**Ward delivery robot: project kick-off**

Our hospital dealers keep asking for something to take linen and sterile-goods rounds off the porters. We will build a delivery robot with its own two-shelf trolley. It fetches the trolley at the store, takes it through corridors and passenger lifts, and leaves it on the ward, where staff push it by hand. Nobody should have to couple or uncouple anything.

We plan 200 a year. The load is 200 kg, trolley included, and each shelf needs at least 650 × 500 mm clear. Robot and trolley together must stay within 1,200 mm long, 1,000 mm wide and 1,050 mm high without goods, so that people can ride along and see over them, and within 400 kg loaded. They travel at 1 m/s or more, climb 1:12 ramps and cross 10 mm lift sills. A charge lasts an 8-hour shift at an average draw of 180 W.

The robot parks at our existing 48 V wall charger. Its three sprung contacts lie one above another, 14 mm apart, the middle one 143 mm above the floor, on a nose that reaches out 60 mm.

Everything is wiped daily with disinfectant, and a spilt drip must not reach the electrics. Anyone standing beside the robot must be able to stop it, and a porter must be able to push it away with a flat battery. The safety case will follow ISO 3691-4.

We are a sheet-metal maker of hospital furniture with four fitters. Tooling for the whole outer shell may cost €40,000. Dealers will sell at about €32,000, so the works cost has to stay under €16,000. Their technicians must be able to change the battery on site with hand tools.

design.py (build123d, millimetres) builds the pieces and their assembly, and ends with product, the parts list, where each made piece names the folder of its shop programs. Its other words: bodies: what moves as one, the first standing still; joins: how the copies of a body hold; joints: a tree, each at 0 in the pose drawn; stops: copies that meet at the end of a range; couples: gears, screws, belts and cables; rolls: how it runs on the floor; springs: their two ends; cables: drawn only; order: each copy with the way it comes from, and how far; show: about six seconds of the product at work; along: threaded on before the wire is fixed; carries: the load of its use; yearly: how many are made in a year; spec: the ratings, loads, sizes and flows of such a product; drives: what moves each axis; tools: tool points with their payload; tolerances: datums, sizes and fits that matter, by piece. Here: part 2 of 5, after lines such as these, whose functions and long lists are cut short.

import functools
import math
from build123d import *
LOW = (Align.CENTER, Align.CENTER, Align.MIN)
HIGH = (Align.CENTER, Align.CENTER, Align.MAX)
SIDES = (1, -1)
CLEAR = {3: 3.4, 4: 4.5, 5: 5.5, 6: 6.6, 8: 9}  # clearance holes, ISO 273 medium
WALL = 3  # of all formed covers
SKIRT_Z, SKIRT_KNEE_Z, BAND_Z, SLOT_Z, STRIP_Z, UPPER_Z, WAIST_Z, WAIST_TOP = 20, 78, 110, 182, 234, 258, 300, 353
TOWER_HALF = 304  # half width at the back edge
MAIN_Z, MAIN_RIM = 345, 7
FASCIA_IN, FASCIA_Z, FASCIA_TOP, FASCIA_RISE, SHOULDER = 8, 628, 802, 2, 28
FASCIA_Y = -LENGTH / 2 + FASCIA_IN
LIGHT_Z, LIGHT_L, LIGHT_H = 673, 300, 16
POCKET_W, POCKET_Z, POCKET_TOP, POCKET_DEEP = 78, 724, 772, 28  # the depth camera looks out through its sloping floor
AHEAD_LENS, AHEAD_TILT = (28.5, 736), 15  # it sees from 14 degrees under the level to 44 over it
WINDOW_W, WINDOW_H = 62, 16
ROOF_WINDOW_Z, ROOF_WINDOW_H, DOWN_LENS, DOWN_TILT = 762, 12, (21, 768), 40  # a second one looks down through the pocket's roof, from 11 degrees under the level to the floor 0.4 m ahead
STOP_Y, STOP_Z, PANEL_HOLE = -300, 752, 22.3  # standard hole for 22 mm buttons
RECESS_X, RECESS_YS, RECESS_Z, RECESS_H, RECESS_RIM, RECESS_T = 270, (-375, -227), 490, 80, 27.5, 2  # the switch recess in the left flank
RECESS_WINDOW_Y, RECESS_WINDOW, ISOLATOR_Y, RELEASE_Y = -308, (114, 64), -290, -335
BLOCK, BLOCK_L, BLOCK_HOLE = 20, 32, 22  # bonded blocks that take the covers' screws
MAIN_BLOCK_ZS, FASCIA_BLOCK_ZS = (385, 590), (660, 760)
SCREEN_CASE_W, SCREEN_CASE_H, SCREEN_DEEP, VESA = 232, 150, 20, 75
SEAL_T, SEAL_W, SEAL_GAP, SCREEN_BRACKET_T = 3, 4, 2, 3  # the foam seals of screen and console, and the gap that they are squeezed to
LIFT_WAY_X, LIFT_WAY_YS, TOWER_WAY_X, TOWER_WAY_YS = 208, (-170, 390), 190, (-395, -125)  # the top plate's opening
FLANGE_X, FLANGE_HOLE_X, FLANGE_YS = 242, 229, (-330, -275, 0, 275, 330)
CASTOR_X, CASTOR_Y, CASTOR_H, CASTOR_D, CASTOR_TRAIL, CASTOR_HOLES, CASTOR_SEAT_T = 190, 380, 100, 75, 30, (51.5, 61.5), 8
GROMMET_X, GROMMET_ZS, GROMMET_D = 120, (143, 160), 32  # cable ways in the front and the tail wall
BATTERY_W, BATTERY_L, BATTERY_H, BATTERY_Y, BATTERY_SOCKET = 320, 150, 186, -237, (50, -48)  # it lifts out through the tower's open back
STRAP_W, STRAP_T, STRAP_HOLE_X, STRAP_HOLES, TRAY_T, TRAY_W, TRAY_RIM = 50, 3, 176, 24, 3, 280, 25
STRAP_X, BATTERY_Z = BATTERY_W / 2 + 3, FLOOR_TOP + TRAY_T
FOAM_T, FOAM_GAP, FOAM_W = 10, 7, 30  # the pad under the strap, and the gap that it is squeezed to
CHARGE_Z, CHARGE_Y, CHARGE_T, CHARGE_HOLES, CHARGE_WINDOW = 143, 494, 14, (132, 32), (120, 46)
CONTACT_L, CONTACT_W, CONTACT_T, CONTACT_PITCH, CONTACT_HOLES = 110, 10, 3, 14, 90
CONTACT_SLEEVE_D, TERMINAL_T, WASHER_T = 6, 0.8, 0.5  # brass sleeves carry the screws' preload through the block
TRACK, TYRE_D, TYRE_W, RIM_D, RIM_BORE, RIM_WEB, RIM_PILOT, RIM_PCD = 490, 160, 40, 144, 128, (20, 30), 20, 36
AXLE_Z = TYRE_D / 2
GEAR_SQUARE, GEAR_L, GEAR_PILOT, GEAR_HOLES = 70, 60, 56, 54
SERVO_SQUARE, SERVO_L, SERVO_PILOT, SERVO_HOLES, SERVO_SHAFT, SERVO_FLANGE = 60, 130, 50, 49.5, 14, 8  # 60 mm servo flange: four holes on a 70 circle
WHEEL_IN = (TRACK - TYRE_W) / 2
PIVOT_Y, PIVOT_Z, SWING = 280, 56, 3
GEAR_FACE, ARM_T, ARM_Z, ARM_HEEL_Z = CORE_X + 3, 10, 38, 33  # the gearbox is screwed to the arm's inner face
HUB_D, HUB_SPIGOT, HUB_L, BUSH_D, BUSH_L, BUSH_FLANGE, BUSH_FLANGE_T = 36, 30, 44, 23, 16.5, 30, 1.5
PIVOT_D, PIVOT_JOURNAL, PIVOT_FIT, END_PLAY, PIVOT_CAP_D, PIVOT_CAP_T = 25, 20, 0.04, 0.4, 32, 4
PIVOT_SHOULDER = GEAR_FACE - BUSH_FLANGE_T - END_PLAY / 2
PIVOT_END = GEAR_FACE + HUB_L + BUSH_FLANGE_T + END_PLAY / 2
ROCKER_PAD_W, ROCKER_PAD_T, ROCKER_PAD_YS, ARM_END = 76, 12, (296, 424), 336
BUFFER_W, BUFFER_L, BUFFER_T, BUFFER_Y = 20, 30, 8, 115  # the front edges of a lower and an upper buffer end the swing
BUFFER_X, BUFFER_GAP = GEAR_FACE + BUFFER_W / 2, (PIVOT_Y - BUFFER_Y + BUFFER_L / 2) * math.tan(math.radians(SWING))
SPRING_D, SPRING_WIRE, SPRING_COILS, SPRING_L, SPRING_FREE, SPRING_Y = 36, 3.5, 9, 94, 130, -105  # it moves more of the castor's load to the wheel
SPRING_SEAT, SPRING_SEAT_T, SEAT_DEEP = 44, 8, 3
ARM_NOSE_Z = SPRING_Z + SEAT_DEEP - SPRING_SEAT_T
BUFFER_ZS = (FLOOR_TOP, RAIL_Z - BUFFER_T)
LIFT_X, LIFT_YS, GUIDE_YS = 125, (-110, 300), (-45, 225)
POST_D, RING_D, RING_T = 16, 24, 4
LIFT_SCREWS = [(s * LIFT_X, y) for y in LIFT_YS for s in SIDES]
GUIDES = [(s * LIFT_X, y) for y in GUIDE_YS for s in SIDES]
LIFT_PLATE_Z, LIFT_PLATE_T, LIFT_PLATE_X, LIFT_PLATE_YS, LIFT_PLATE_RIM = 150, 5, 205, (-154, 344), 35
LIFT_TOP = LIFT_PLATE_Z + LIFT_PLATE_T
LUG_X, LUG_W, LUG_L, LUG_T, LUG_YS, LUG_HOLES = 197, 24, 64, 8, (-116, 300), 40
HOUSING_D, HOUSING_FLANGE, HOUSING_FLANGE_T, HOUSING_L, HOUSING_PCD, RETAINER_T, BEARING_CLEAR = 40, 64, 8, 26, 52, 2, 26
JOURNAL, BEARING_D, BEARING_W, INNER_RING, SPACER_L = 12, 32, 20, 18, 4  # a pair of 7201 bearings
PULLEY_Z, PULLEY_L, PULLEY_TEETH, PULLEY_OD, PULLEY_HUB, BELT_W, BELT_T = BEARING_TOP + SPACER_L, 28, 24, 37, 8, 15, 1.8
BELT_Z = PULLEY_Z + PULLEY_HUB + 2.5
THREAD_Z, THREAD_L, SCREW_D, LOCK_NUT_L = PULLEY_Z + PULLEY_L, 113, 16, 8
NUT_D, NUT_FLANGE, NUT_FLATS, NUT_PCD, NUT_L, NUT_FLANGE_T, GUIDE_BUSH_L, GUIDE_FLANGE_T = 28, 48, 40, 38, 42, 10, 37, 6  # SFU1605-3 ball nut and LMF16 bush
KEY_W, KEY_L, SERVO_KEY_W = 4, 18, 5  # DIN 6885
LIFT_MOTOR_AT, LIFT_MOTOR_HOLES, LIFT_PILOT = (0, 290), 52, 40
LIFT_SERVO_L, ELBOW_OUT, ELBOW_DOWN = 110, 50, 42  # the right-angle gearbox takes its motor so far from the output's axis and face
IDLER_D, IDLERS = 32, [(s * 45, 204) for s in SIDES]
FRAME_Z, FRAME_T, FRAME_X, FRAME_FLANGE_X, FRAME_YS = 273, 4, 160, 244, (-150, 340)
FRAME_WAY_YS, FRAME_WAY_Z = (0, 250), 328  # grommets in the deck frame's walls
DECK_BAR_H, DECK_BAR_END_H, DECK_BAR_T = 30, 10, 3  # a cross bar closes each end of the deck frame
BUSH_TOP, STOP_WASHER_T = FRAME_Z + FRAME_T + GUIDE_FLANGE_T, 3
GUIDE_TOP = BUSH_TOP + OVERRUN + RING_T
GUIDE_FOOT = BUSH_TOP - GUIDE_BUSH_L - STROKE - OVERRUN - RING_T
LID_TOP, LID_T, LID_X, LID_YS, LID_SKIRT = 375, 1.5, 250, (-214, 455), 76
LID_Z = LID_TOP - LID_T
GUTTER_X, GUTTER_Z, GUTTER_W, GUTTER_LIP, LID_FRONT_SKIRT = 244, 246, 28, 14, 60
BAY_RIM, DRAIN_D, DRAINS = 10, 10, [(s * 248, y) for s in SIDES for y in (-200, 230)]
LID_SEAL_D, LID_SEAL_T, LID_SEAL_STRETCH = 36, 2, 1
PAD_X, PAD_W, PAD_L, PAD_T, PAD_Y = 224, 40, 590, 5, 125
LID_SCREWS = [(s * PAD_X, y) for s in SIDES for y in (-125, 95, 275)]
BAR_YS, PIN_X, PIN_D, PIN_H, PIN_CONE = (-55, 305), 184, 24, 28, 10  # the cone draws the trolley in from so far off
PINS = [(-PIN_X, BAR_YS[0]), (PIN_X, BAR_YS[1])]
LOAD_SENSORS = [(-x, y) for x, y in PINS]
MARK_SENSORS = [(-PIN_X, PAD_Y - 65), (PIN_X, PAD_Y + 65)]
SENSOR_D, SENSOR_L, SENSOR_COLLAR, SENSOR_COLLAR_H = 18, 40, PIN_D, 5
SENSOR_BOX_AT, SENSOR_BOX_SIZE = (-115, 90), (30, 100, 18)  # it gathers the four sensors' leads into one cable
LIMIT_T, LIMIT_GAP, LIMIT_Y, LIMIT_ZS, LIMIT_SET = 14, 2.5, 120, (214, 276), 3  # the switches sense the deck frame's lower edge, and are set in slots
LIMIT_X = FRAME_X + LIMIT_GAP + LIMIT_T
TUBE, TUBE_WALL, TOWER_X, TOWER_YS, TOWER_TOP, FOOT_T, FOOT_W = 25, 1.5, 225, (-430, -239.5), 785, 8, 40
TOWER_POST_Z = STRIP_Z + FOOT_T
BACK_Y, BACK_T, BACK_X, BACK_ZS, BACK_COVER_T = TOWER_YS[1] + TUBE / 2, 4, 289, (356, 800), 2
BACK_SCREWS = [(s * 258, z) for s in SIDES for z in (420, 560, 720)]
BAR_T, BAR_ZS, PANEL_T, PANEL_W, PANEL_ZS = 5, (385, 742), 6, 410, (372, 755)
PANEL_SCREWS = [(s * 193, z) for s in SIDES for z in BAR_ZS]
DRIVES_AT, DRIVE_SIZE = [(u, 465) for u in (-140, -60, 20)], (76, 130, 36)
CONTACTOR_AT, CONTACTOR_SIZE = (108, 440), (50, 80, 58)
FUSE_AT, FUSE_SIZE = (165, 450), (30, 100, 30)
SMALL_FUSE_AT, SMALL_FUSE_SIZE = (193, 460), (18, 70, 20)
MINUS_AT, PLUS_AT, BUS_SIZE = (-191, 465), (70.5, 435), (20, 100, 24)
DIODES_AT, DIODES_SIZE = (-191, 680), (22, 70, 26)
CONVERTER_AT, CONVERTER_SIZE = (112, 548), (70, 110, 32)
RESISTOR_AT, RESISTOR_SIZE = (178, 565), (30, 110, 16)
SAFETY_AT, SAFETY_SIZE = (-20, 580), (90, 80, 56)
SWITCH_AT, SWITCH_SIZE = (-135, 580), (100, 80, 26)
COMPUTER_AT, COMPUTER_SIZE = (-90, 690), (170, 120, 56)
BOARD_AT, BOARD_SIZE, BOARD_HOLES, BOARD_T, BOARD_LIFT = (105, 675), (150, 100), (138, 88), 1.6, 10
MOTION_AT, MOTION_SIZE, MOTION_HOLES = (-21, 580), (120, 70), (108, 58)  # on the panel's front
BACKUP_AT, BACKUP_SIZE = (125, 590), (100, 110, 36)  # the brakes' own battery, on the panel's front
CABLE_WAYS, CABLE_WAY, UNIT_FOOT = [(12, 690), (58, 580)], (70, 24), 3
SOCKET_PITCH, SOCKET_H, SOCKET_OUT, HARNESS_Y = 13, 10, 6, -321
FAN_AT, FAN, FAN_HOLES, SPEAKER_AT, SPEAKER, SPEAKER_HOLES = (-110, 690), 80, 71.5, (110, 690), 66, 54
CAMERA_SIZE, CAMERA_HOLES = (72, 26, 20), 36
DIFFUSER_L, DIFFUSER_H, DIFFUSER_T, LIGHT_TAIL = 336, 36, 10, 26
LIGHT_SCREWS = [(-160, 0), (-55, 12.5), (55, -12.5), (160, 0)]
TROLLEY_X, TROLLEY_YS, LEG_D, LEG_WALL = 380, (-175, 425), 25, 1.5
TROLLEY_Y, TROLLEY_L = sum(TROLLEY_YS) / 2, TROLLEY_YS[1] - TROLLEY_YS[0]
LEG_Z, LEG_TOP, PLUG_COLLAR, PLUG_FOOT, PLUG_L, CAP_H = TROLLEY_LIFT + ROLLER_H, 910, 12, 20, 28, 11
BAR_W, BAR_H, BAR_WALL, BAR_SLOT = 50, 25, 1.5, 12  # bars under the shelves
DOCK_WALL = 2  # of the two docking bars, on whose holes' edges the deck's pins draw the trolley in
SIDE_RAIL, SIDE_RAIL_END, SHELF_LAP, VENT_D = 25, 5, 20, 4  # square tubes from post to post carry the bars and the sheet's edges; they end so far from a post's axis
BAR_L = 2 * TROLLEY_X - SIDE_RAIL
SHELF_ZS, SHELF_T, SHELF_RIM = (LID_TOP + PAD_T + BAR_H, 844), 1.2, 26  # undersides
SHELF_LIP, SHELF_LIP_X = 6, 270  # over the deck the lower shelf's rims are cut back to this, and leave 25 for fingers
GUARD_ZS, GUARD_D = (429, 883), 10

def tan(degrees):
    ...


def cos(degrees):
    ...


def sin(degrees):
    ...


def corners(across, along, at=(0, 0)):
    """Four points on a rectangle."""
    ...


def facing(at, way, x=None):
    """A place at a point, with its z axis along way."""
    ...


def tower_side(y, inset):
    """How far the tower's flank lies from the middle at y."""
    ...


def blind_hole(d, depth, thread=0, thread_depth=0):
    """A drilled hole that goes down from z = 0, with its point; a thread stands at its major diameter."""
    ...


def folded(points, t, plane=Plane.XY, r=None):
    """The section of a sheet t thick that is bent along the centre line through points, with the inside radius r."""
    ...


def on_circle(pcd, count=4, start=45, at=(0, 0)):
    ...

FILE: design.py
def make_bay_rim():
    """A rubber strip round the top plate's opening, its ends bonded together."""
    out = BAY_RIM + 2
    half = [(TOWER_WAY_X + out, TOWER_WAY_YS[0] - out), (TOWER_WAY_X + out, LIFT_WAY_YS[0] - 40), (LIFT_WAY_X + out, LIFT_WAY_YS[0] - 10), (LIFT_WAY_X + out, LIFT_WAY_YS[1] + out)]
    with BuildPart() as rim:
        with BuildSketch() as outline:
            Polygon(*half, *[(-x, y) for x, y in half[::-1]], align=None)
            fillet(outline.vertices(), 24)
            offset(amount=-BAY_RIM, mode=Mode.SUBTRACT)
        extrude(amount=BAY_RIM)
    return rim.part


def strap_holes(y=0):
    return corners(2 * STRAP_HOLE_X, STRAP_HOLES, (0, y))


def make_battery_tray():
    """Its rims hold the battery endwise, and the strap's screws pass its wings."""
    end = (BATTERY_L + 1 + TRAY_T) / 2
    with BuildPart() as plate:
        extrude(folded([(-end, TRAY_RIM), (-end, TRAY_T / 2), (end, TRAY_T / 2), (end, TRAY_RIM)], TRAY_T, Plane.YZ), amount=TRAY_W / 2, both=True)
        with BuildSketch():
            RectangleRounded(2 * STRAP_HOLE_X + 24, STRAP_W + 10, 8)
        extrude(amount=TRAY_T)
        with Locations(strap_holes()):
            Hole(CLEAR[5] / 2)
    return plate.part


def make_battery_strap():
    x, top, foot = STRAP_X, BATTERY_H + FOAM_GAP + STRAP_T / 2, STRAP_HOLE_X + 12
    with BuildPart() as strap:
        extrude(folded([(-foot, STRAP_T / 2), (-x, STRAP_T / 2), (-x, top), (x, top), (x, STRAP_T / 2), (foot, STRAP_T / 2)], STRAP_T, Plane.XZ), amount=STRAP_W / 2, both=True)
        with Locations(strap_holes()):
            Cylinder(CLEAR[5] / 2, STRAP_T, align=LOW, mode=Mode.SUBTRACT)
    return strap.part


def make_battery_pad():
    """Foam, as cut; the strap squeezes it by 30%."""
    with BuildPart() as pad:
        with BuildSketch():
            RectangleRounded(BATTERY_W - 20, FOAM_W, 5)
        extrude(amount=FOAM_T)
    return pad.part


def contact_holes():
    return [(s * CONTACT_HOLES / 2, k * CONTACT_PITCH) for k in (-1, 0, 1) for s in SIDES]


def make_charge_block():
    with BuildPart() as block:
        with BuildSketch():
            RectangleRounded(CHARGE_HOLES[0] + 18, CHARGE_HOLES[1] + 18, 4)
        extrude(amount=-CHARGE_T)
        with BuildSketch():  # beds of the three strips
            with GridLocations(0, CONTACT_PITCH, 1, 3):
                SlotOverall(CONTACT_L + 0.4, CONTACT_W + 0.4)
        extrude(amount=-CONTACT_T, mode=Mode.SUBTRACT)
        with Locations(contact_holes()):
            Hole(CONTACT_SLEEVE_D / 2 + 0.05)
        with Locations(corners(*CHARGE_HOLES)):
            CounterBoreHole(CLEAR[4] / 2, 9 / 2, 8)
    return block.part


def make_charge_strip():
    with BuildPart() as strip:
        with BuildSketch():
            SlotOverall(CONTACT_L, CONTACT_W)
        extrude(amount=CONTACT_T)
        with Locations([(s * CONTACT_HOLES / 2, 0, CONTACT_T) for s in SIDES]):
            CounterSinkHole(CLEAR[3] / 2, 2.24 * 3 / 2, counter_sink_angle=90)
    return strip.part


# ---------------------------------------------------------------- drive modules

def make_rocker_arm():
    """Drawn from the side: x is the robot's y, and y its z. The spring stands on its nose, its sole and its horn meet the buffers, and the castor's pad lies on its end."""
    half, nose = GEAR_SQUARE / 2 + 3, SPRING_Y - SPRING_SEAT / 2
    sole, horn = (PIVOT_Z + (z - PIVOT_Z) * cos(SWING) for z in (BUFFER_ZS[0] + BUFFER_T + BUFFER_GAP, BUFFER_ZS[1] - BUFFER_GAP))
    with BuildPart() as arm:
        with BuildSketch() as outline:
            Polygon((nose, ARM_NOSE_Z), (nose, ARM_NOSE_Z - 18), (-half, ARM_Z), (half, ARM_Z), (BUFFER_Y - 35, sole), (BUFFER_Y + 35, sole), (PIVOT_Y - 20, ARM_HEEL_Z), (PIVOT_Y + 14, ARM_HEEL_Z),
                    (ARM_END, CASTOR_H - 20), (ARM_END, CASTOR_H), (BUFFER_Y + 25, CASTOR_H), (BUFFER_Y + 2, horn), (BUFFER_Y - 30, horn), (BUFFER_Y - 40, CASTOR_H),
                    (half + 18, CASTOR_H), (half, AXLE_Z + half), (-half, AXLE_Z + half), (-half, ARM_NOSE_Z), align=None)
            fillet(outline.vertices().sort_by_distance((-half, ARM_NOSE_Z))[0], 12)
            fillet(outline.vertices().filter_by(lambda v: v.Y > CASTOR_H - 1 and v.X < PIVOT_Y), 6)
            with Locations((BUFFER_Y, 72)):
                SlotOverall(110, 22, mode=Mode.SUBTRACT)
            with Locations((PIVOT_Y, PIVOT_Z)):
                Circle(HUB_SPIGOT / 2 + 0.2, mode=Mode.SUBTRACT)
            with Locations((0, AXLE_Z)):
                Circle(GEAR_PILOT / 2, mode=Mode.SUBTRACT)
            with Locations(corners(GEAR_HOLES, GEAR_HOLES, (0, AXLE_Z))):
                Circle(CLEAR[5] / 2, mode=Mode.SUBTRACT)
        extrude(amount=ARM_T)
    return arm.part


def make_rocker_hub():
    """Welded into the arm, and then reamed for the two bushes; z = 0 is the arm's inner face."""
    with BuildPart() as hub:
        Cylinder(HUB_SPIGOT / 2, ARM_T, align=LOW)
        with Locations((0, 0, ARM_T)):
            Cylinder(HUB_D / 2, HUB_L - ARM_T, align=LOW)
        Hole(BUSH_D / 2)
        chamfer(hub.edges().filter_by(GeomType.CIRCLE).filter_by(lambda e: e.radius < BUSH_D / 2 + 0.1), 1)
    return hub.part


def make_rocker_pad():
    """Welded on to the arm, for the rear castor, whose axis is the origin."""
    with BuildPart() as pad:
        with BuildSketch():
            with Locations((0, sum(ROCKER_PAD_YS) / 2 - CASTOR_Y)):
                RectangleRounded(ROCKER_PAD_W, ROCKER_PAD_YS[1] - ROCKER_PAD_YS[0], 5)
            with Locations(corners(*CASTOR_HOLES)):
                Circle(8 / 2, mode=Mode.SUBTRACT)
        extrude(amount=ROCKER_PAD_T)
    return pad.part


def make_rocker_axle():
    """Welded through both side walls; a rocker swings on each journal."""
    with BuildPart() as axle:
        Cylinder(PIVOT_D / 2, 2 * PIVOT_SHOULDER)
        Cylinder((PIVOT_JOURNAL - PIVOT_FIT) / 2, 2 * PIVOT_END)
        ends = axle.edges().filter_by(GeomType.CIRCLE).sort_by(Axis.Z)
        chamfer([ends[0], ends[-1]], 1)
        with Locations(Pos(0, 0, PIVOT_END), Pos(0, 0, -PIVOT_END) * Rot(180, 0, 0)):
            add(blind_hole(6.8, 25, 8, 20), mode=Mode.SUBTRACT)
    return axle.part


def make_axle_cap():
    return ring(PIVOT_CAP_D, CLEAR[8], PIVOT_CAP_T)


def make_rocker_bush():
    """z = 0 is the hub's end."""
    with BuildPart() as bush:
        Cylinder(BUSH_FLANGE / 2, BUSH_FLANGE_T, align=LOW)
        Cylinder((BUSH_D + 0.05) / 2, BUSH_L - BUSH_FLANGE_T, align=HIGH)
        Hole((PIVOT_JOURNAL + 0.04) / 2)
    return bush.part


def make_rocker_buffer():
    return plain_box(BUFFER_W, BUFFER_L, BUFFER_T, 3)


def make_spring_seat():
    """One is welded on each rocker's nose, and one under the ledge rail above it."""
    with BuildPart() as seat:
        with BuildSketch():
            RectangleRounded(SPRING_SEAT, SPRING_SEAT, 3)
        extrude(amount=SPRING_SEAT_T)
        with Locations((0, 0, SPRING_SEAT_T)):
            CounterBoreHole(16 / 2, (SPRING_D + 1) / 2, SEAT_DEEP)
    return seat.part


def make_guide_post():
    """Cut from hardened and ground shaft, and tapped M6 at both ends."""
    length = GUIDE_TOP - LIFT_TOP
    with BuildPart() as post:
        Cylinder(POST_D / 2, length, align=LOW)
        chamfer(post.edges().filter_by(GeomType.CIRCLE), 0.8)
        with Locations(Pos(0, 0, length), Rot(180, 0, 0)):
            add(blind_hole(5, 20, 6, 16), mode=Mode.SUBTRACT)
    return post.part


def ring(outer, inner, length, edge=0):
    with BuildPart() as part:
        Cylinder(outer / 2, length, align=LOW)
        Cylinder(inner / 2, length, align=LOW, mode=Mode.SUBTRACT)
        if edge:
            chamfer(part.edges().filter_by(GeomType.CIRCLE), edge)
    return part.part


def make_buffer_ring():
    return ring(RING_D, POST_D - 0.4, RING_T)  # stretched on to its post


def make_wheel_spring():
    return ring(SPRING_D, SPRING_D - 2 * SPRING_WIRE, SPRING_L)


def make_wheel_rim():
    with BuildPart() as rim:
        Cylinder(RIM_D / 2, TYRE_W, align=LOW)
        Cylinder(RIM_BORE / 2, RIM_WEB[0], align=LOW, mode=Mode.SUBTRACT)
        with Locations((0, 0, RIM_WEB[1])):
            Cylinder(RIM_BORE / 2, TYRE_W, align=LOW, mode=Mode.SUBTRACT)
        fillet(rim.edges().filter_by(GeomType.CIRCLE).filter_by(lambda e: 1 < e.center().Z < TYRE_W - 1), 2)
        Hole(RIM_PILOT / 2 + 0.01, TYRE_W)
        chamfer(rim.edges().filter_by(GeomType.CIRCLE).filter_by(lambda e: abs(e.radius - RIM_PILOT / 2) < 0.1).sort_by(Axis.Z)[0], 0.8)
        with Locations(on_circle(RIM_PCD, 6, 0)):
            Hole(CLEAR[5] / 2, TYRE_W)
    return rim.part


def make_tyre():
    """Polyurethane, moulded on to the rim."""
    with BuildPart() as tyre:
        with BuildSketch(Plane.XZ) as cut:
            Polygon((RIM_D / 2, 0), (TYRE_D / 2 - 0.5, 0), (TYRE_D / 2, TYRE_W / 2), (TYRE_D / 2 - 0.5, TYRE_W), (RIM_D / 2, TYRE_W), align=None)
            fillet(cut.vertices().group_by(Axis.X)[1], 4)
        revolve(axis=Axis.Z)
    return tyre.part


def input_bore(depth):
    """What a gearbox leaves free for its input, and for the motor's pilot and screws; z = 0 is the motor's flange."""
    with BuildPart() as bore:
        Cylinder(26.1 / 2, depth, align=LOW)
        Cylinder(SERVO_PILOT / 2 + 0.02, 4, align=LOW)
        with Locations((0, 0, 15)):
            Cylinder(37.1 / 2, 9.2, align=LOW)
        with Locations(corners(SERVO_HOLES, SERVO_HOLES)):
            Cylinder(5 / 2, 14, align=LOW)
    return bore.part


def make_gearbox():
    """The case of a two-stage planetary gearbox; z = 0 is its mounting face, and the output is above."""
    with BuildPart() as case:
        with BuildSketch():
            RectangleRounded(GEAR_SQUARE, GEAR_SQUARE, 6)
        extrude(amount=-GEAR_L)
        with Locations((0, 0, -GEAR_L / 2)):  # the ring gear's round waist
            add(ring(2 * GEAR_SQUARE, GEAR_SQUARE - 2, 22).moved(Pos(0, 0, -11)), mode=Mode.SUBTRACT)
        Cylinder(GEAR_PILOT / 2 - 0.02, 26, align=LOW)
        chamfer(case.edges().sort_by(Axis.Z)[-1], 0.8)
        with Locations((0, 0, -22)):
            Cylinder(44.1 / 2, 50, align=LOW, mode=Mode.SUBTRACT)
        with Locations((0, 0, -GEAR_L)):
            add(input_bore(GEAR_L), mode=Mode.SUBTRACT)
        with Locations(corners(GEAR_HOLES, GEAR_HOLES)):
            Hole(5 / 2, 14)
    return case.part


def make_gearbox_output():
    """Planet carrier and wheel flange, which run in the gearbox's two sealed bearings."""
    face = WHEEL_IN + RIM_WEB[0] - GEAR_FACE
    with BuildPart() as output:
        with Locations((0, 0, -21.9)):
            Cylinder(44 / 2, face + 21.9, align=LOW)
        with Locations((0, 0, face)):
            Cylinder(50 / 2, face - 26.2, align=HIGH)
            with Locations(on_circle(RIM_PCD, 6, 0)):
                Hole(5 / 2, 14)
            Cylinder(RIM_PILOT / 2 - 0.01, 8, align=LOW)
        chamfer(output.edges().sort_by(Axis.Z)[-1], 0.5)
    return output.part


def make_gearbox_input():
    """Sun pinion with the keyed hub that takes the motor's shaft; z = 0 is the motor's flange."""
    with BuildPart() as sun:
        with Locations((0, 0, 5)):
            Cylinder(26 / 2, GEAR_L - 27.1, align=LOW)
            with Locations((0, 0, 10.1)):  # its ball bearing
                Cylinder(37 / 2, 9, align=LOW)
            Cylinder(SERVO_SHAFT / 2 + 0.01, 26, align=LOW, mode=Mode.SUBTRACT)
            Box(SERVO_SHAFT / 2 + 2.3, SERVO_KEY_W, 26, align=(Align.MIN, Align.CENTER, Align.MIN), mode=Mode.SUBTRACT)
    return sun.part


def make_servo(length=SERVO_L):
    """Stator, brake and encoder housing; z = 0 is the flange's face, and the shaft is above."""
    with BuildPart() as case:
        with BuildSketch():
            RectangleRounded(SERVO_SQUARE, SERVO_SQUARE, 3)
            with Locations(corners(SERVO_HOLES, SERVO_HOLES)):
                Circle(CLEAR[5] / 2, mode=Mode.SUBTRACT)
        extrude(amount=-SERVO_FLANGE)
        with BuildSketch(Plane.XY.offset(-SERVO_FLANGE)):
            Rectangle(SERVO_SQUARE, SERVO_SQUARE)
            with Locations(corners(SERVO_SQUARE, SERVO_SQUARE)):  # room for the screws
                RectangleRounded(22, 22, 5, mode=Mode.SUBTRACT)
        extrude(amount=SERVO_FLANGE + 24 - length)
        with Locations((0, 0, -length)):  # encoder cap
            Cylinder(SERVO_SQUARE / 2 - 2, 24, align=LOW)
        with Locations((0, SERVO_SQUARE / 2, 42 - length), (0, SERVO_SQUARE / 2 - 2, 12 - length)):  # power and encoder sockets
            Box(22, 22, 18)
        Cylinder(SERVO_PILOT / 2, 3, align=LOW)
        Hole(SERVO_SHAFT / 2 + 0.05, length - 8)
        with Locations((0, 0, -14)):
            Cylinder(31 / 2, length - 72, align=HIGH, mode=Mode.SUBTRACT)
    return case.part


def make_servo_rotor(length=SERVO_L):
    with BuildPart() as rotor:
        with Locations((0, 0, 30)):
            Cylinder(SERVO_SHAFT / 2, length + 21, align=HIGH)
        with Locations((0, 0, -14.1)):  # magnets
            Cylinder(30 / 2, length - 72.2, align=HIGH)
        add(make_servo_key(), mode=Mode.SUBTRACT)
    return rotor.part


# ---------------------------------------------------------------- lift and deck

def lug_holes():
    return [(s * LUG_X, y + k * LUG_HOLES / 2) for s in SIDES for y in LUG_YS for k in SIDES]


def limit_holes():
    return [(LIMIT_X + 15, LIMIT_Y + s * 12) for s in SIDES]


def make_lift_plate():
    """Its two rims carry the screws' load out to the lugs."""
    middle = LIFT_PLATE_T / 2
    front, back = LIFT_PLATE_YS[0] + middle, LIFT_PLATE_YS[1] - middle
    with BuildPart() as plate:
        extrude(folded([(front, LIFT_PLATE_RIM), (front, middle), (back, middle), (back, LIFT_PLATE_RIM)], LIFT_PLATE_T, Plane.YZ), amount=LIFT_PLATE_X, both=True)
        with BuildSketch():
            with Locations((0, 45)):  # over the wheel motors' plugs
                RectangleRounded(170, 230, 25)
            with Locations([(s * LIFT_X, sum(GUIDE_YS) / 2) for s in SIDES]):  # lightening slots
                SlotOverall(170, 50, rotation=90)
            with Locations(LIFT_SCREWS + [LIFT_MOTOR_AT]):
                Circle(HOUSING_D / 2 + 0.2)
            with Locations([p for at in LIFT_SCREWS for p in on_circle(HOUSING_PCD, at=at)] + limit_holes()):
                Circle(5 / 2)
            with Locations(corners(LIFT_MOTOR_HOLES, LIFT_MOTOR_HOLES, LIFT_MOTOR_AT)):
                Circle(CLEAR[5] / 2)
            with Locations(GUIDES + lug_holes()):
                Circle(CLEAR[6] / 2)
            with Locations(IDLERS):  # the idlers slide to tension the belt
                SlotOverall(CLEAR[8] + 14, CLEAR[8] - 0.5, rotation=90)
        extrude(amount=LIFT_PLATE_T, mode=Mode.SUBTRACT)
    return plate.part


def make_bearing_housing():
    """z = 0 is the top of the flange, and of the bearings."""
    with BuildPart() as housing:
        Cylinder(HOUSING_FLANGE / 2, HOUSING_FLANGE_T, align=HIGH)
        Cylinder(HOUSING_D / 2, HOUSING_L, align=HIGH)
        Hole(BEARING_CLEAR / 2)
        Hole(BEARING_D / 2, BEARING_W)
        rims = housing.edges().filter_by(GeomType.CIRCLE).group_by(Axis.Z)
        chamfer([rims[-1].sort_by(SortBy.RADIUS)[0], rims[0].sort_by(SortBy.RADIUS)[-1]], 0.8)
        with Locations(on_circle(HOUSING_PCD)):
            Hole(CLEAR[5] / 2)
    return housing.part


def make_bearing_retainer():
    with BuildPart() as retainer:
        with BuildSketch():
            Circle(HOUSING_FLANGE / 2)
            Circle(BEARING_CLEAR / 2 + 1, mode=Mode.SUBTRACT)
            with Locations(on_circle(HOUSING_PCD)):
                Circle(CLEAR[5] / 2, mode=Mode.SUBTRACT)
        extrude(amount=RETAINER_T)
    return retainer.part


def make_pulley_spacer():
    return ring(INNER_RING, JOURNAL + 0.2, SPACER_L)


def make_stop_sleeve():
    """Under the lower buffer of a guide post."""
    return ring(RING_D, POST_D + 0.2, GUIDE_FOOT - LIFT_TOP)


def make_stop_washer():
    """Over the upper buffer of a guide post."""
    return ring(RING_D, CLEAR[6], STOP_WASHER_T)


def make_bearing_outer():
    return ring(BEARING_D, INNER_RING + 0.5, BEARING_W)


def make_bearing_inner():
    return ring(INNER_RING + 0.4, JOURNAL, BEARING_W)


def parallel_key(width, floor, z):
    """It lies in its seat on the +x side of a shaft along z, from z up."""
    with BuildPart() as key:
        with BuildSketch(Plane.YZ.offset(floor)):
            with Locations((0, z + KEY_L / 2)):
                SlotOverall(KEY_L, width, rotation=90)
        extrude(amount=width)
    return key.part


def make_key():
    return parallel_key(KEY_W, JOURNAL / 2 - 2.5, 1)


def make_servo_key():
    return parallel_key(SERVO_KEY_W, SERVO_SHAFT / 2 - 3, 9)


def make_ball_screw():
    """z = 0 is the shoulder under the thread; the end is machined for pulley, bearings and lock nut, and a key in its top holds it against that nut."""
    with BuildPart() as screw:
        Cylinder(SCREW_D / 2, THREAD_L, align=LOW)
        Cylinder(JOURNAL / 2, PULLEY_L + SPACER_L + BEARING_W + LOCK_NUT_L + 2, align=HIGH)
        ends = screw.edges().filter_by(GeomType.CIRCLE).sort_by(Axis.Z)
        chamfer([ends[0], ends[-1]], 0.6)
        add(make_key().moved(Pos(0, 0, -PULLEY_L)), mode=Mode.SUBTRACT)
        with BuildSketch(Plane.XY.offset(THREAD_L)):
            RegularPolygon(6 / 2, 6, major_radius=False)
        extrude(amount=-6, mode=Mode.SUBTRACT)
    return screw.part


def flanged_nut(length, flange, bore, hole):
    """z = 0 is the face of the flange that bears on the deck frame."""
    with BuildPart() as nut:
        Cylinder(NUT_FLANGE / 2, flange, align=HIGH)
        Cylinder(NUT_D / 2, length - flange, align=LOW)
        chamfer(nut.edges().filter_by(GeomType.CIRCLE).sort_by(Axis.Z)[-1], 0.8)
        Hole(bore / 2)
        with Locations(on_circle(NUT_PCD)):
            Hole(hole / 2)
    return nut.part


def make_ball_nut():
    """The outline of DIN 69051 form B, its flange tapped M4. The load presses the frame on to it; four screws from above, with room round them, let it find its place."""
    with BuildPart() as nut:
        add(flanged_nut(NUT_L, NUT_FLANGE_T, SCREW_D + 0.1, 4))
        Box(2 * NUT_FLANGE, NUT_FLATS, 2 * NUT_L, mode=Mode.INTERSECT)
    return nut.part


def make_guide_bush():
    return flanged_nut(GUIDE_BUSH_L, GUIDE_FLANGE_T, POST_D + 0.04, CLEAR[4])


def make_pulley():
    with BuildPart() as pulley:
        Cylinder(27 / 2, PULLEY_HUB, align=LOW)
        with Locations((0, 0, PULLEY_HUB), (0, 0, PULLEY_L - 1.5)):  # flanges
            Cylinder(42 / 2, 1.5, align=LOW)
        with BuildSketch(Plane.XY.offset(PULLEY_HUB + 1.5)):
            Circle(PULLEY_OD / 2)
            with PolarLocations(PULLEY_OD / 2 - 0.6, PULLEY_TEETH):
                Circle(1.5, mode=Mode.SUBTRACT)
        extrude(amount=PULLEY_L - PULLEY_HUB - 3)
        Hole(JOURNAL / 2 + 0.01)
        Box(JOURNAL / 2 + 1.8, KEY_W, PULLEY_L, align=(Align.MIN, Align.CENTER, Align.MIN), mode=Mode.SUBTRACT)
        with Locations(facing((0, 0, PULLEY_HUB / 2), (0, -1, 0))):  # set screw
            Cylinder(5 / 2, 20, align=LOW, mode=Mode.SUBTRACT)
    return pulley.part


def belt_line(out):
    """The belt's path at a distance outside its toothed face: round the four screws, and over two idlers to the motor."""
    pulley, idler = PULLEY_OD / 2 + out, out - IDLER_D / 2 - BELT_T
    wheels = [(LIFT_SCREWS[1], pulley), (LIFT_SCREWS[0], pulley), (LIFT_SCREWS[2], pulley), (IDLERS[0], idler), (LIFT_MOTOR_AT, pulley), (IDLERS[1], idler), (LIFT_SCREWS[3], pulley)]
    normals = []  # of each free run
    for (a, ra), (b, rb) in zip(wheels, wheels[1:] + wheels[:1]):
        normals.append(math.degrees(math.atan2(b[1] - a[1], b[0] - a[0]) - math.acos((ra - rb) / math.dist(a, b))))
    spot = lambda at, r, angle: (at[0] + r * cos(angle), at[1] + r * sin(angle))
    with BuildLine() as line:
        for k, (at, r) in enumerate(wheels):
            come, go = normals[k - 1], normals[k]
            wrap = (go - come) % 360 if r > 0 else -((come - go) % 360)
            ThreePointArc(spot(at, r, come), spot(at, r, come + wrap / 2), spot(at, r, go))
            Line(spot(at, r, go), spot(*wheels[(k + 1) % len(wheels)], go))
    return line.wire()


def make_belt():
    with BuildPart() as belt:  # its teeth are left off
        extrude(Face(belt_line(BELT_T), [belt_line(0)]), amount=BELT_W, dir=(0, 0, 1))
    return belt.part


def make_idler_stud():
    """z = 0 is the top of the lift plate."""
    seat = BELT_Z - 2 - LIFT_TOP
    with BuildPart() as stud:
        Cylinder(8 / 2, 16, align=HIGH)
        Cylinder(20 / 2, seat, align=LOW)
        Cylinder(10 / 2, seat + BELT_W + 4.2, align=LOW)
        with Locations((0, 0, seat + BELT_W + 4.2)):
            Cylinder(16 / 2, 2, align=LOW)
    return stud.part


def make_idler_roller():
    return ring(IDLER_D, 10.06, BELT_W + 4, 0.5)


ELBOW = facing((0, -ELBOW_OUT, -ELBOW_DOWN), (0, 1, 0), (0, 0, -1))  # the lift motor's flange on its gearbox


def make_lift_gearbox():
    """The case of a right-angle planetary gearbox; z = 0 is the face under the lift plate."""
    with BuildPart() as case:
        with BuildSketch():
            RectangleRounded(GEAR_SQUARE, GEAR_SQUARE, 6)
        extrude(amount=-76)
        Cylinder(LIFT_PILOT / 2, 3, align=LOW)
        with BuildSketch(Plane(ELBOW)):
            RectangleRounded(SERVO_SQUARE, SERVO_SQUARE, 3)
        extrude(amount=ELBOW_OUT - GEAR_SQUARE / 2 + 2)
        Hole(JOURNAL / 2 + 0.05, 70)
        with Locations((0, 0, -12)):
            Cylinder(50.2 / 2, 17.2, align=HIGH, mode=Mode.SUBTRACT)
        with Locations(corners(LIFT_MOTOR_HOLES, LIFT_MOTOR_HOLES)):
            Hole(5 / 2, 14)
        with Locations(ELBOW):
            add(input_bore(39), mode=Mode.SUBTRACT)
    return case.part


def make_lift_shaft():
    with BuildPart() as shaft:
        with Locations((0, 0, -68)):
            Cylinder(JOURNAL / 2, 68 + THREAD_Z - LIFT_PLATE_Z, align=LOW)
        with Locations((0, 0, -12.1)):  # crown wheel
            Cylinder(50 / 2, 16.5, align=HIGH)
        add(make_key().moved(Pos(0, 0, PULLEY_Z - LIFT_PLATE_Z)), mode=Mode.SUBTRACT)
    return shaft.part


def make_limit_bracket():
    """Holds the two limit switches beside the deck frame; x = 0 is the face that they lie on."""
    with BuildPart() as bracket:
        extrude(folded([(26, 1.5), (1.5, 1.5), (1.5, LIMIT_ZS[1] + 14 - LIFT_TOP)], 3, Plane.XZ), amount=22, both=True)
        with Locations([(x - LIMIT_X, y - LIMIT_Y) for x, y in limit_holes()]):
            Hole(CLEAR[5] / 2)
        with BuildSketch(Plane.YZ):
            with Locations([(s * 14, z - LIFT_TOP) for z in LIMIT_ZS for s in SIDES]):
                SlotCenterToCenter(2 * LIMIT_SET, CLEAR[4], rotation=90)
        extrude(amount=3, mode=Mode.SUBTRACT)
    return bracket.part


def make_limit_switch():
    with BuildPart() as switch:
        with BuildSketch():
            RectangleRounded(40, 20, 2)
        extrude(amount=LIMIT_T)
        with Locations([(s * 14, 0) for s in SIDES]):
            Hole(4 / 2, 8)
    return switch.part


def make_deck_frame():
    """A hat section that rides on the four ball nuts; z = 0 is its underside."""
    x, top = FRAME_X - FRAME_T / 2, LID_Z - FRAME_T / 2 - FRAME_Z
    with BuildPart() as frame:
        extrude(folded([(-FRAME_FLANGE_X, top), (-x, top), (-x, FRAME_T / 2), (x, FRAME_T / 2), (x, top), (FRAME_FLANGE_X, top)], FRAME_T, Plane.XZ.offset(-FRAME_YS[0])),
                amount=FRAME_YS[1] - FRAME_YS[0], dir=(0, 1, 0))
        with BuildSketch():
            with Locations((0, 105)):  # for the sensors' cable, and over the idlers
                RectangleRounded(140, 290, 40)
            with Locations(GUIDES):
                Circle(NUT_D / 2 + 0.2)
            with Locations([p for at in GUIDES for p in on_circle(NUT_PCD, at=at)] + LID_SCREWS + unit_holes(SENSOR_BOX_AT, SENSOR_BOX_SIZE)):
                Circle(4 / 2)
            with Locations(LIFT_SCREWS):
                Circle(NUT_D / 2 + 0.5)
            with Locations([p for at in LIFT_SCREWS for p in on_circle(NUT_PCD, at=at)]):
                Circle(5 / 2)
            with Locations(PINS):
                Circle(CLEAR[6] / 2)
            with Locations(LOAD_SENSORS + MARK_SENSORS):
                Circle(SENSOR_D / 2 + 0.2)
            with Locations(lug_holes()):  # the lift plate's screws and their driver pass here
                Circle(13 / 2)
        extrude(amount=LID_TOP, mode=Mode.SUBTRACT)
        with BuildSketch(Plane.YZ):  # cable ways
            with Locations([(y, FRAME_WAY_Z - FRAME_Z) for y in FRAME_WAY_YS]):
                Circle(GROMMET_D / 2)
        extrude(amount=FRAME_X + 1, both=True, mode=Mode.SUBTRACT)
    return frame.part


def make_deck_bar():
    """Welded across an end of the deck frame, to its walls and under its flanges, so that the load can't spread them. Drawn as seen from behind, with y up and 0 at its top edge."""
    half = [(FRAME_FLANGE_X, 0), (FRAME_FLANGE_X, -DECK_BAR_END_H), (FRAME_X + 2 * FRAME_T, -DECK_BAR_H)]
    with BuildPart() as bar:
        with BuildSketch():
            Polygon(*half[::-1], *[(-x, y) for x, y in half], align=None)
        extrude(amount=DECK_BAR_T)
    return bar.part


def tray(width, length, rim, t, notch):
    """A sheet with its four edges folded down and its corners open; z = 0 is the underside of its top."""
    with BuildPart() as sheet:
        for plane, span, run in ((Plane.XZ, width, length), (Plane.YZ, length, width)):
            edge = (span - t) / 2
            extrude(folded([(-edge, t - rim), (-edge, t / 2), (edge, t / 2), (edge, t - rim)], t, plane), amount=run / 2 - notch, both=True)
    return sheet.part


def make_deck_lid():
    middle = sum(LID_YS) / 2
    with BuildPart() as lid:
        with Locations((0, middle)):
            add(tray(2 * LID_X, LID_YS[1] - LID_YS[0], LID_SKIRT, LID_T, 2 * LID_T + 1))
        with Locations((0, LID_YS[0], LID_T - LID_FRONT_SKIRT)):  # the front skirt sinks into the gutter
            Box(2 * LID_X, 4 * LID_T, LID_SKIRT, align=HIGH, mode=Mode.SUBTRACT)
        with Locations(LID_SCREWS):
            Hole(CLEAR[4] / 2, LID_T)
        with Locations(PINS + LOAD_SENSORS + MARK_SENSORS):
            Hole(PIN_D / 2 + 1, LID_T)
    return lid.part


def make_lid_seal():
    """Stretched over a pin or a sensor's collar, and bonded on the lid."""
    return ring(LID_SEAL_D, PIN_D - LID_SEAL_STRETCH, LID_SEAL_T)


def make_grip_pad():
    with BuildPart() as pad:
        with BuildSketch():
            RectangleRounded(PAD_W, PAD_L, 18)
            with Locations([(0, y - PAD_Y) for x, y in LID_SCREWS if x > 0]):  # the lid's screws lie sunk in these
                Circle(5.5, mode=Mode.SUBTRACT)
        extrude(amount=PAD_T)
    return pad.part


def make_locating_pin():
    with BuildPart() as pin:
        Cylinder(PIN_D / 2, PIN_H, align=LOW)
        chamfer(pin.edges().sort_by(Axis.Z)[-1], PIN_CONE)
        add(blind_hole(5, 13, 6, 10), rotation=(180, 0, 0), mode=Mode.SUBTRACT)
    return pin.part


# ---------------------------------------------------------------- tower frame and what it carries

def box_tube(width, height, wall, length):
    with BuildPart() as tube:
        with BuildSketch():
            RectangleRounded(width, height, 1.5 * wall)
            RectangleRounded(width - 2 * wall, height - 2 * wall, wall / 2, mode=Mode.SUBTRACT)
        extrude(amount=length / 2, both=True)
    return tube.part


def make_tower_post():
    return box_tube(TUBE, TUBE, TUBE_WALL, TOWER_TOP - TUBE - TOWER_POST_Z)


def make_tower_rail():
    return box_tube(TUBE, TUBE, TUBE_WALL, TOWER_YS[1] - TOWER_YS[0] + TUBE)


def make_tower_beam():
    return box_tube(TUBE, TUBE, TUBE_WALL, 2 * TOWER_X - TUBE)


def make_tower_foot():
    with BuildPart() as foot:
        with BuildSketch():
            with Locations((0, sum(TOWER_YS) / 2 - 2)):
                RectangleRounded(FOOT_W, TOWER_YS[1] - TOWER_YS[0] + TUBE + 10, 4)
            with Locations([(FLANGE_HOLE_X - TOWER_X, y) for y in FLANGE_YS[:2]] + [(0, y) for y in TOWER_YS]):  # screws, and the posts' vents
                Circle(CLEAR[6] / 2, mode=Mode.SUBTRACT)
        extrude(amount=FOOT_T)
    return foot.part


def make_panel_bar():
    with BuildPart() as bar:
        with BuildSketch():
            Rectangle(2 * TOWER_X + 10, TUBE)
            with Locations([(x, 0) for x, z in PANEL_SCREWS[::2]]):
                Circle(5 / 2, mode=Mode.SUBTRACT)
        extrude(amount=BAR_T)
    return bar.part


def block_places(zs, inset):
    """Each cover block: the mouth of its insert on the back frame, with x toward the flank."""
    return [facing((s * (tower_side(BACK_Y, inset) - WALL - BLOCK_HOLE), BACK_Y, z), (0, 1, 0), (s, 0, 0)) for s in SIDES for z in zs]


def make_back_frame():
    """Drawn as seen from behind, with y up."""
    with BuildPart() as frame:
        with BuildSketch() as outline:
            with Locations((0, sum(BACK_ZS) / 2)):
                Rectangle(2 * BACK_X, BACK_ZS[1] - BACK_ZS[0])
            fillet(outline.vertices().group_by(Axis.Y)[-1], SHOULDER)
            with Locations((0, PANEL_ZS[1] + 4)):  # for the panel, and open below for the battery
                RectangleRounded(PANEL_W + 12, PANEL_ZS[1], 6, align=(Align.CENTER, Align.MAX), mode=Mode.SUBTRACT)
            with Locations(BACK_SCREWS):
                Circle(4 / 2, mode=Mode.SUBTRACT)
        extrude(amount=BACK_T)
        with Locations([(p.position.X, p.position.Z, BACK_T) for p in block_places(MAIN_BLOCK_ZS, 0) + block_places(FASCIA_BLOCK_ZS, FASCIA_IN)]):
            CounterSinkHole(CLEAR[4] / 2, 9 / 2, counter_sink_angle=90)
    return frame.part

def make_back_cover():
    """Drawn as seen from behind, with y up. Its lower edge is folded to a gutter under the lid's front skirt, with open ends."""
    half, middle = TOWER_HALF - WALL - 2, BACK_COVER_T / 2
    with BuildPart() as cover:
        with BuildSketch() as outline:
            for width, z0, z1 in ((half - FASCIA_IN - 4, WAIST_Z + 1, FASCIA_Z), (half, MAIN_Z + 8, FASCIA_Z - 2), (half - FASCIA_IN, MAIN_Z + 8, FASCIA_TOP + 5)):
                with Locations((0, z0)):
                    Rectangle(2 * width, z1 - z0, align=(Align.CENTER, Align.MIN))
            fillet(outline.vertices().group_by(Axis.Y)[-1], SHOULDER - WALL - 1)
            with Locations(BACK_SCREWS + corners(FAN_HOLES, FAN_HOLES, FAN_AT) + corners(SPEAKER_HOLES, SPEAKER_HOLES, SPEAKER_AT)):
                Circle(CLEAR[4] / 2, mode=Mode.SUBTRACT)
            for at, length, count in ((FAN_AT, 60, 8), (SPEAKER_AT, 40, 6), ((-110, 440), 120, 6)):  # air out, sound, air in
                with Locations(at):
                    with GridLocations(0, 8, 1, count):
                        SlotOverall(length, 4, mode=Mode.SUBTRACT)
        extrude(amount=BACK_COVER_T)
        extrude(folded([(MAIN_Z, middle), (GUTTER_Z + middle, middle), (GUTTER_Z + middle, GUTTER_W - middle), (GUTTER_Z + GUTTER_LIP, GUTTER_W - middle)], BACK_COVER_T, Plane.YZ),
                amount=GUTTER_X, both=True)
    return cover.part


def make_switch_recess():
    """Welded to the back frame behind the main cover's window, so that its switches stay wired when the covers come off; x = 0 is its middle, and runs backwards."""
    with BuildPart() as recess:
        add(tray(RECESS_YS[1] - RECESS_YS[0], RECESS_H, RECESS_RIM, RECESS_T, 2 * RECESS_T + 1))
        with Locations([(y - sum(RECESS_YS) / 2, 0) for y in (ISOLATOR_Y, RELEASE_Y)]):
            Hole(PANEL_HOLE / 2)
    return recess.part


def unit_holes(at, size):
    return [(at[0], at[1] + s * (size[1] / 2 - 5)) for s in SIDES]


def panel_holes():
    units = [(at, DRIVE_SIZE) for at in DRIVES_AT] + [(CONTACTOR_AT, CONTACTOR_SIZE), (FUSE_AT, FUSE_SIZE), (CONVERTER_AT, CONVERTER_SIZE), (RESISTOR_AT, RESISTOR_SIZE),
                                                     (SAFETY_AT, SAFETY_SIZE), (SWITCH_AT, SWITCH_SIZE), (COMPUTER_AT, COMPUTER_SIZE), (SMALL_FUSE_AT, SMALL_FUSE_SIZE),
                                                     (MINUS_AT, BUS_SIZE), (PLUS_AT, BUS_SIZE), (DIODES_AT, DIODES_SIZE)]
    return [p for at, size in units for p in unit_holes(at, size)]


def make_electronics_panel():
    """It also spreads the drives' heat. Drawn as seen from behind, with y up."""
    with BuildPart() as panel:
        with BuildSketch():
            with Locations((0, sum(PANEL_ZS) / 2)):
                RectangleRounded(PANEL_W, PANEL_ZS[1] - PANEL_ZS[0], 6)
            with Locations(PANEL_SCREWS):
                Circle(CLEAR[5] / 2, mode=Mode.SUBTRACT)
            with Locations(panel_holes() + unit_holes(BACKUP_AT, BACKUP_SIZE) + corners(*BOARD_HOLES, BOARD_AT) + corners(*MOTION_HOLES, MOTION_AT)):
                Circle(4 / 2, mode=Mode.SUBTRACT)
            with Locations(CABLE_WAYS):
                SlotOverall(*CABLE_WAY, rotation=90, mode=Mode.SUBTRACT)
        extrude(amount=PANEL_T)
    return panel.part


def sockets(size, rows):
    """Each socket's place on a unit's face, and its width, by name."""
    return {name: ((k - (len(row) - 1) / 2) * size[0] / (len(row) + 0.4), 21 - size[1] / 2 + n * SOCKET_PITCH, min(size[0] / (len(row) + 0.4) - 4, 20))
            for n, row in enumerate(rows) for k, name in enumerate(row)}


def panel_unit(size, fins=0, rows=()):
    """A bought box on a foot plate, with rows of sockets on its face and cooling fins above them."""
    width, height, depth = size
    with BuildPart() as unit:
        Box(width, height, UNIT_FOOT, align=LOW)
        with BuildSketch():
            RectangleRounded(width, height - 22, 3)
        extrude(amount=depth)
        with Locations(unit_holes((0, 0), size)):
            Hole(CLEAR[4] / 2)
        if fins:
            taken = max(len(rows), 1) * SOCKET_PITCH + 5
            with Locations((0, taken / 2, depth)):
                with GridLocations(width / (fins + 1), 0, fins, 1):
                    Box(width / (fins + 1) / 2, height - 34 - taken, 6, align=HIGH, mode=Mode.SUBTRACT)
        for x, y, wide in sockets(size, rows).values():
            with Locations((x, y, depth)):
                Box(wide, SOCKET_H, SOCKET_OUT, align=LOW)
    return unit.part


def terminals(size, count):
    return [(0, (size[1] - 40) * (k / (count - 1) - 0.5)) for k in range(count)]


def terminal_unit(size, count):
    """A bought fuse holder or terminal bar, with a column of shrouded terminals on its face."""
    with BuildPart() as unit:
        add(panel_unit(size))
        with Locations([(*at, size[2]) for at in terminals(size, count)]):
            Cylinder(5, SOCKET_OUT, align=LOW)
    return unit.part


def bare_board(size, holes):
    with BuildPart() as board:
        with BuildSketch():
            RectangleRounded(*size, 3)
            with Locations(corners(*holes)):
                Circle(4.3 / 2, mode=Mode.SUBTRACT)
        extrude(amount=BOARD_T)
    return board.part


def make_distribution_board():
    return bare_board(BOARD_SIZE, BOARD_HOLES)


def make_motion_board():
    return bare_board(MOTION_SIZE, MOTION_HOLES)


def make_light_diffuser():
    """Its nose fills the fascia's slot, and the LEDs shine into its hollow back; z = 0 lies on the fascia."""
    with BuildPart() as diffuser:
        with BuildSketch():
            RectangleRounded(DIFFUSER_L, DIFFUSER_H, 4)
        extrude(amount=-DIFFUSER_T)
        with BuildSketch():
            SlotOverall(LIGHT_L - 0.4, LIGHT_H - 0.4)
        extrude(amount=WALL + 1)
        with BuildSketch(Plane.XY.offset(-DIFFUSER_T)):
            SlotOverall(LIGHT_L + 6, LIGHT_H)
        extrude(amount=DIFFUSER_T - 2, mode=Mode.SUBTRACT)
        with Locations(LIGHT_SCREWS):
            Hole(3 / 2)
    return diffuser.part


def make_light_board():
    with BuildPart() as board:
        with BuildSketch():
            with Locations((LIGHT_TAIL / 2, 0)):
                RectangleRounded(DIFFUSER_L + LIGHT_TAIL, DIFFUSER_H, 3)
            with Locations(LIGHT_SCREWS):
                Circle(3.2 / 2, mode=Mode.SUBTRACT)
        extrude(amount=BOARD_T)
    return board.part


CAMERA = Pos(0, FASCIA_Y + AHEAD_LENS[0], AHEAD_LENS[1]) * Rot(90 - AHEAD_TILT, 0, 0) * Pos(0, 0, -CAMERA_SIZE[2])  # its back
DOWN_CAMERA = Pos(0, FASCIA_Y + DOWN_LENS[0], DOWN_LENS[1]) * Rot(90 + DOWN_TILT, 0, 0) * Pos(0, 0, -CAMERA_SIZE[2])
POCKET_PITCH = math.degrees(math.atan2(POCKET_TOP - POCKET_Z - POCKET_DEEP, POCKET_DEEP))  # of the pocket's roof
FLOOR_WINDOW = Pos(0, FASCIA_Y + POCKET_DEEP / 2, POCKET_Z + POCKET_DEEP / 2) * Rot(45, 0, 0) * Pos(0, 0, -WALL - 1)
ROOF_WINDOW = Pos(0, FASCIA_Y + (POCKET_TOP - ROOF_WINDOW_Z) / tan(POCKET_PITCH) + WALL / sin(POCKET_PITCH), ROOF_WINDOW_Z) * Rot(-POCKET_PITCH, 0, 0)


def make_camera_window():
    """Smoked, and clear to infrared; bonded behind each opening of the pocket."""
    return plain_box(WINDOW_W + 8, 28, 1, 4)


def make_camera_bracket():
    """As it stands, with a flange for the camera that looks down; its ears are welded to the tower's front beam."""
    high, y = (DOWN_CAMERA * Pos(0, 10, -1)).position, TOWER_YS[0] - TUBE / 2 - 1
    knee, ears = high.Z - (y - high.Y) / tan(DOWN_TILT), 28
    with BuildPart() as bracket:
        extrude(folded([(y, TOWER_TOP - 4 - ears), (y, knee), (high.Y, high.Z)], 2, Plane.YZ), amount=26, both=True)
        with BuildSketch(Plane.XZ.offset(-y - 1)):
            with Locations((0, TOWER_TOP - 4)):
                RectangleRounded(88, ears, 3, align=(Align.CENTER, Align.MAX))
                Rectangle(58, 2 * (TOWER_TOP - knee + 2), mode=Mode.SUBTRACT)
        extrude(amount=2)
        with Locations([DOWN_CAMERA * Pos(s * CAMERA_HOLES / 2, 0) for s in SIDES]):
            Hole(CLEAR[4] / 2, 3)
    return bracket.part


def make_camera_seat():
    """As it stands, for the camera that looks ahead; its foot is welded under the tower's front beam."""
    low, z = (CAMERA * Pos(0, -12, -1)).position, TOWER_TOP - TUBE - 1
    with BuildPart() as seat:
        extrude(folded([(low.Y, low.Z), (low.Y + (z - low.Z) * tan(AHEAD_TILT), z), (TOWER_YS[0] + TUBE / 2 - 3, z)], 2, Plane.YZ), amount=26, both=True)
        with Locations([CAMERA * Pos(s * CAMERA_HOLES / 2, 0) for s in SIDES]):
            Hole(CLEAR[4] / 2, 3)
    return seat.part


def make_screen_bracket():
    """Draws the screen's rim down on its seal; z = 0 is the console's face."""
    x, low = SCREEN_CASE_W / 2 + 7, SEAL_GAP - SCREEN_DEEP - SCREEN_BRACKET_T / 2
    with BuildPart() as bracket:
        extrude(folded([(-x, -WALL), (-x, low), (x, low), (x, -WALL)], SCREEN_BRACKET_T, Plane.XZ), amount=60, both=True)
        with Locations(corners(VESA, VESA)):  # VESA 75
            Hole(CLEAR[4] / 2)
        Hole(20)
    return bracket.part


def make_screen_seal():
    """Foam, as cut; it keeps what the console is wiped with out of the tower."""
    with BuildPart() as seal:
        with BuildSketch():
            RectangleRounded(SCREEN_CASE_W + 2 + 2 * SEAL_W, SCREEN_CASE_H + 2 + 2 * SEAL_W, 5 + SEAL_W)
            RectangleRounded(SCREEN_CASE_W + 2, SCREEN_CASE_H + 2, 5, mode=Mode.SUBTRACT)
        extrude(amount=SEAL_T)
    return seal.part


# ---------------------------------------------------------------- trolley

def make_trolley_post():
    return ring(LEG_D, LEG_D - 2 * LEG_WALL, LEG_TOP - LEG_Z - PLUG_COLLAR)


def make_castor_plug():
    """A post's tapered foot, welded in, for the castor's M12 stem."""
    with BuildPart() as plug:
        Cone(PLUG_FOOT / 2, LEG_D / 2, PLUG_COLLAR - 3, align=LOW)
        with Locations((0, 0, PLUG_COLLAR)):
            Cylinder(LEG_D / 2, 3, align=HIGH)
            Cylinder(LEG_D / 2 - LEG_WALL - 0.15, PLUG_L - PLUG_COLLAR, align=LOW)
        chamfer(plug.edges().sort_by(Axis.Z)[-1], 1)
        Hole(12 / 2)
    return plug.part


def make_post_cap():
    with BuildPart() as cap:
        Cylinder(LEG_D / 2, CAP_H, align=LOW)
        fillet(cap.edges().sort_by(Axis.Z)[-1], 9)
        Cylinder(LEG_D / 2 - LEG_WALL - 0.15, 6, align=HIGH)
    return cap.part


def make_shelf():
    """Its front and rear edges are folded down between the posts, and its sides lie on the rails; z = 0 is its underside."""
    edge = (TROLLEY_L + SHELF_T) / 2
    with BuildPart() as shelf:
        extrude(folded([(-edge, SHELF_T - SHELF_RIM), (-edge, SHELF_T / 2), (edge, SHELF_T / 2), (edge, SHELF_T - SHELF_RIM)], SHELF_T, Plane.YZ), amount=BAR_L / 2, both=True)
        Box(BAR_L + 2 * SHELF_LAP, TROLLEY_L - 2 * SIDE_RAIL_END, SHELF_T, align=LOW)
        with GridLocations(2 * TROLLEY_X, TROLLEY_L, 2, 2):  # its corners fit round the posts
            Cylinder(LEG_D / 2, SHELF_T, align=LOW, mode=Mode.SUBTRACT)
    return shelf.part


def make_lower_shelf():
    with BuildPart() as shelf:
        add(make_shelf())
        with BuildSketch(Plane.XZ):
            with Locations((0, SHELF_T - SHELF_LIP)):
                RectangleRounded(2 * SHELF_LIP_X, 2 * SHELF_RIM, 15, align=(Align.CENTER, Align.MAX))
        extrude(amount=TROLLEY_L, both=True, mode=Mode.SUBTRACT)
    return shelf.part


def guard(length):
    with BuildPart() as rod:
        Cylinder(GUARD_D / 2, length - LEG_D)
    return rod.part


def make_long_guard():
    return guard(2 * TROLLEY_X)


def make_short_guard():
    return guard(TROLLEY_L)


def vent():
    """In the middle of a closed tube's lower wall, for welding."""
    with BuildSketch(Plane.XZ.offset(BAR_H / 2)) as cut:
        Circle(VENT_D / 2)
    return cut.sketch


def make_side_rail():
    """Notched at both ends to fit round the posts."""
    with BuildPart() as rail:
        add(box_tube(SIDE_RAIL, BAR_H, BAR_WALL, TROLLEY_L - 2 * SIDE_RAIL_END))
        with BuildSketch(Plane.XZ):
            with GridLocations(0, TROLLEY_L, 1, 2):
                Circle(LEG_D / 2)
        extrude(amount=BAR_H, both=True, mode=Mode.SUBTRACT)
        extrude(vent(), amount=-BAR_H / 2, mode=Mode.SUBTRACT)
    return rail.part


def make_shelf_bar():
    """Carries a shelf from rail to rail."""
    with BuildPart() as bar:
        add(box_tube(BAR_W, BAR_H, BAR_WALL, BAR_L))
        extrude(vent(), amount=-BAR_H / 2, mode=Mode.SUBTRACT)
    return bar.part


def pin_seat(slot=0):
    """The opening for a pin of the deck, in a bar's lower wall."""
    with BuildSketch(Plane.XZ.offset(BAR_H / 2)) as cut:
        with Locations((0, PIN_X)):
            SlotCenterToCenter(slot, PIN_D + 1, rotation=90) if slot else Circle(PIN_D / 2 + 0.5)
    return cut.sketch


def make_docking_bar(slot=0):
    """Under the lower shelf, where one of the deck's pins places the trolley."""
    with BuildPart() as bar:
        add(box_tube(BAR_W, BAR_H, DOCK_WALL, BAR_L))
        extrude(pin_seat(slot), amount=-BAR_H / 2, mode=Mode.SUBTRACT)
    return bar.part
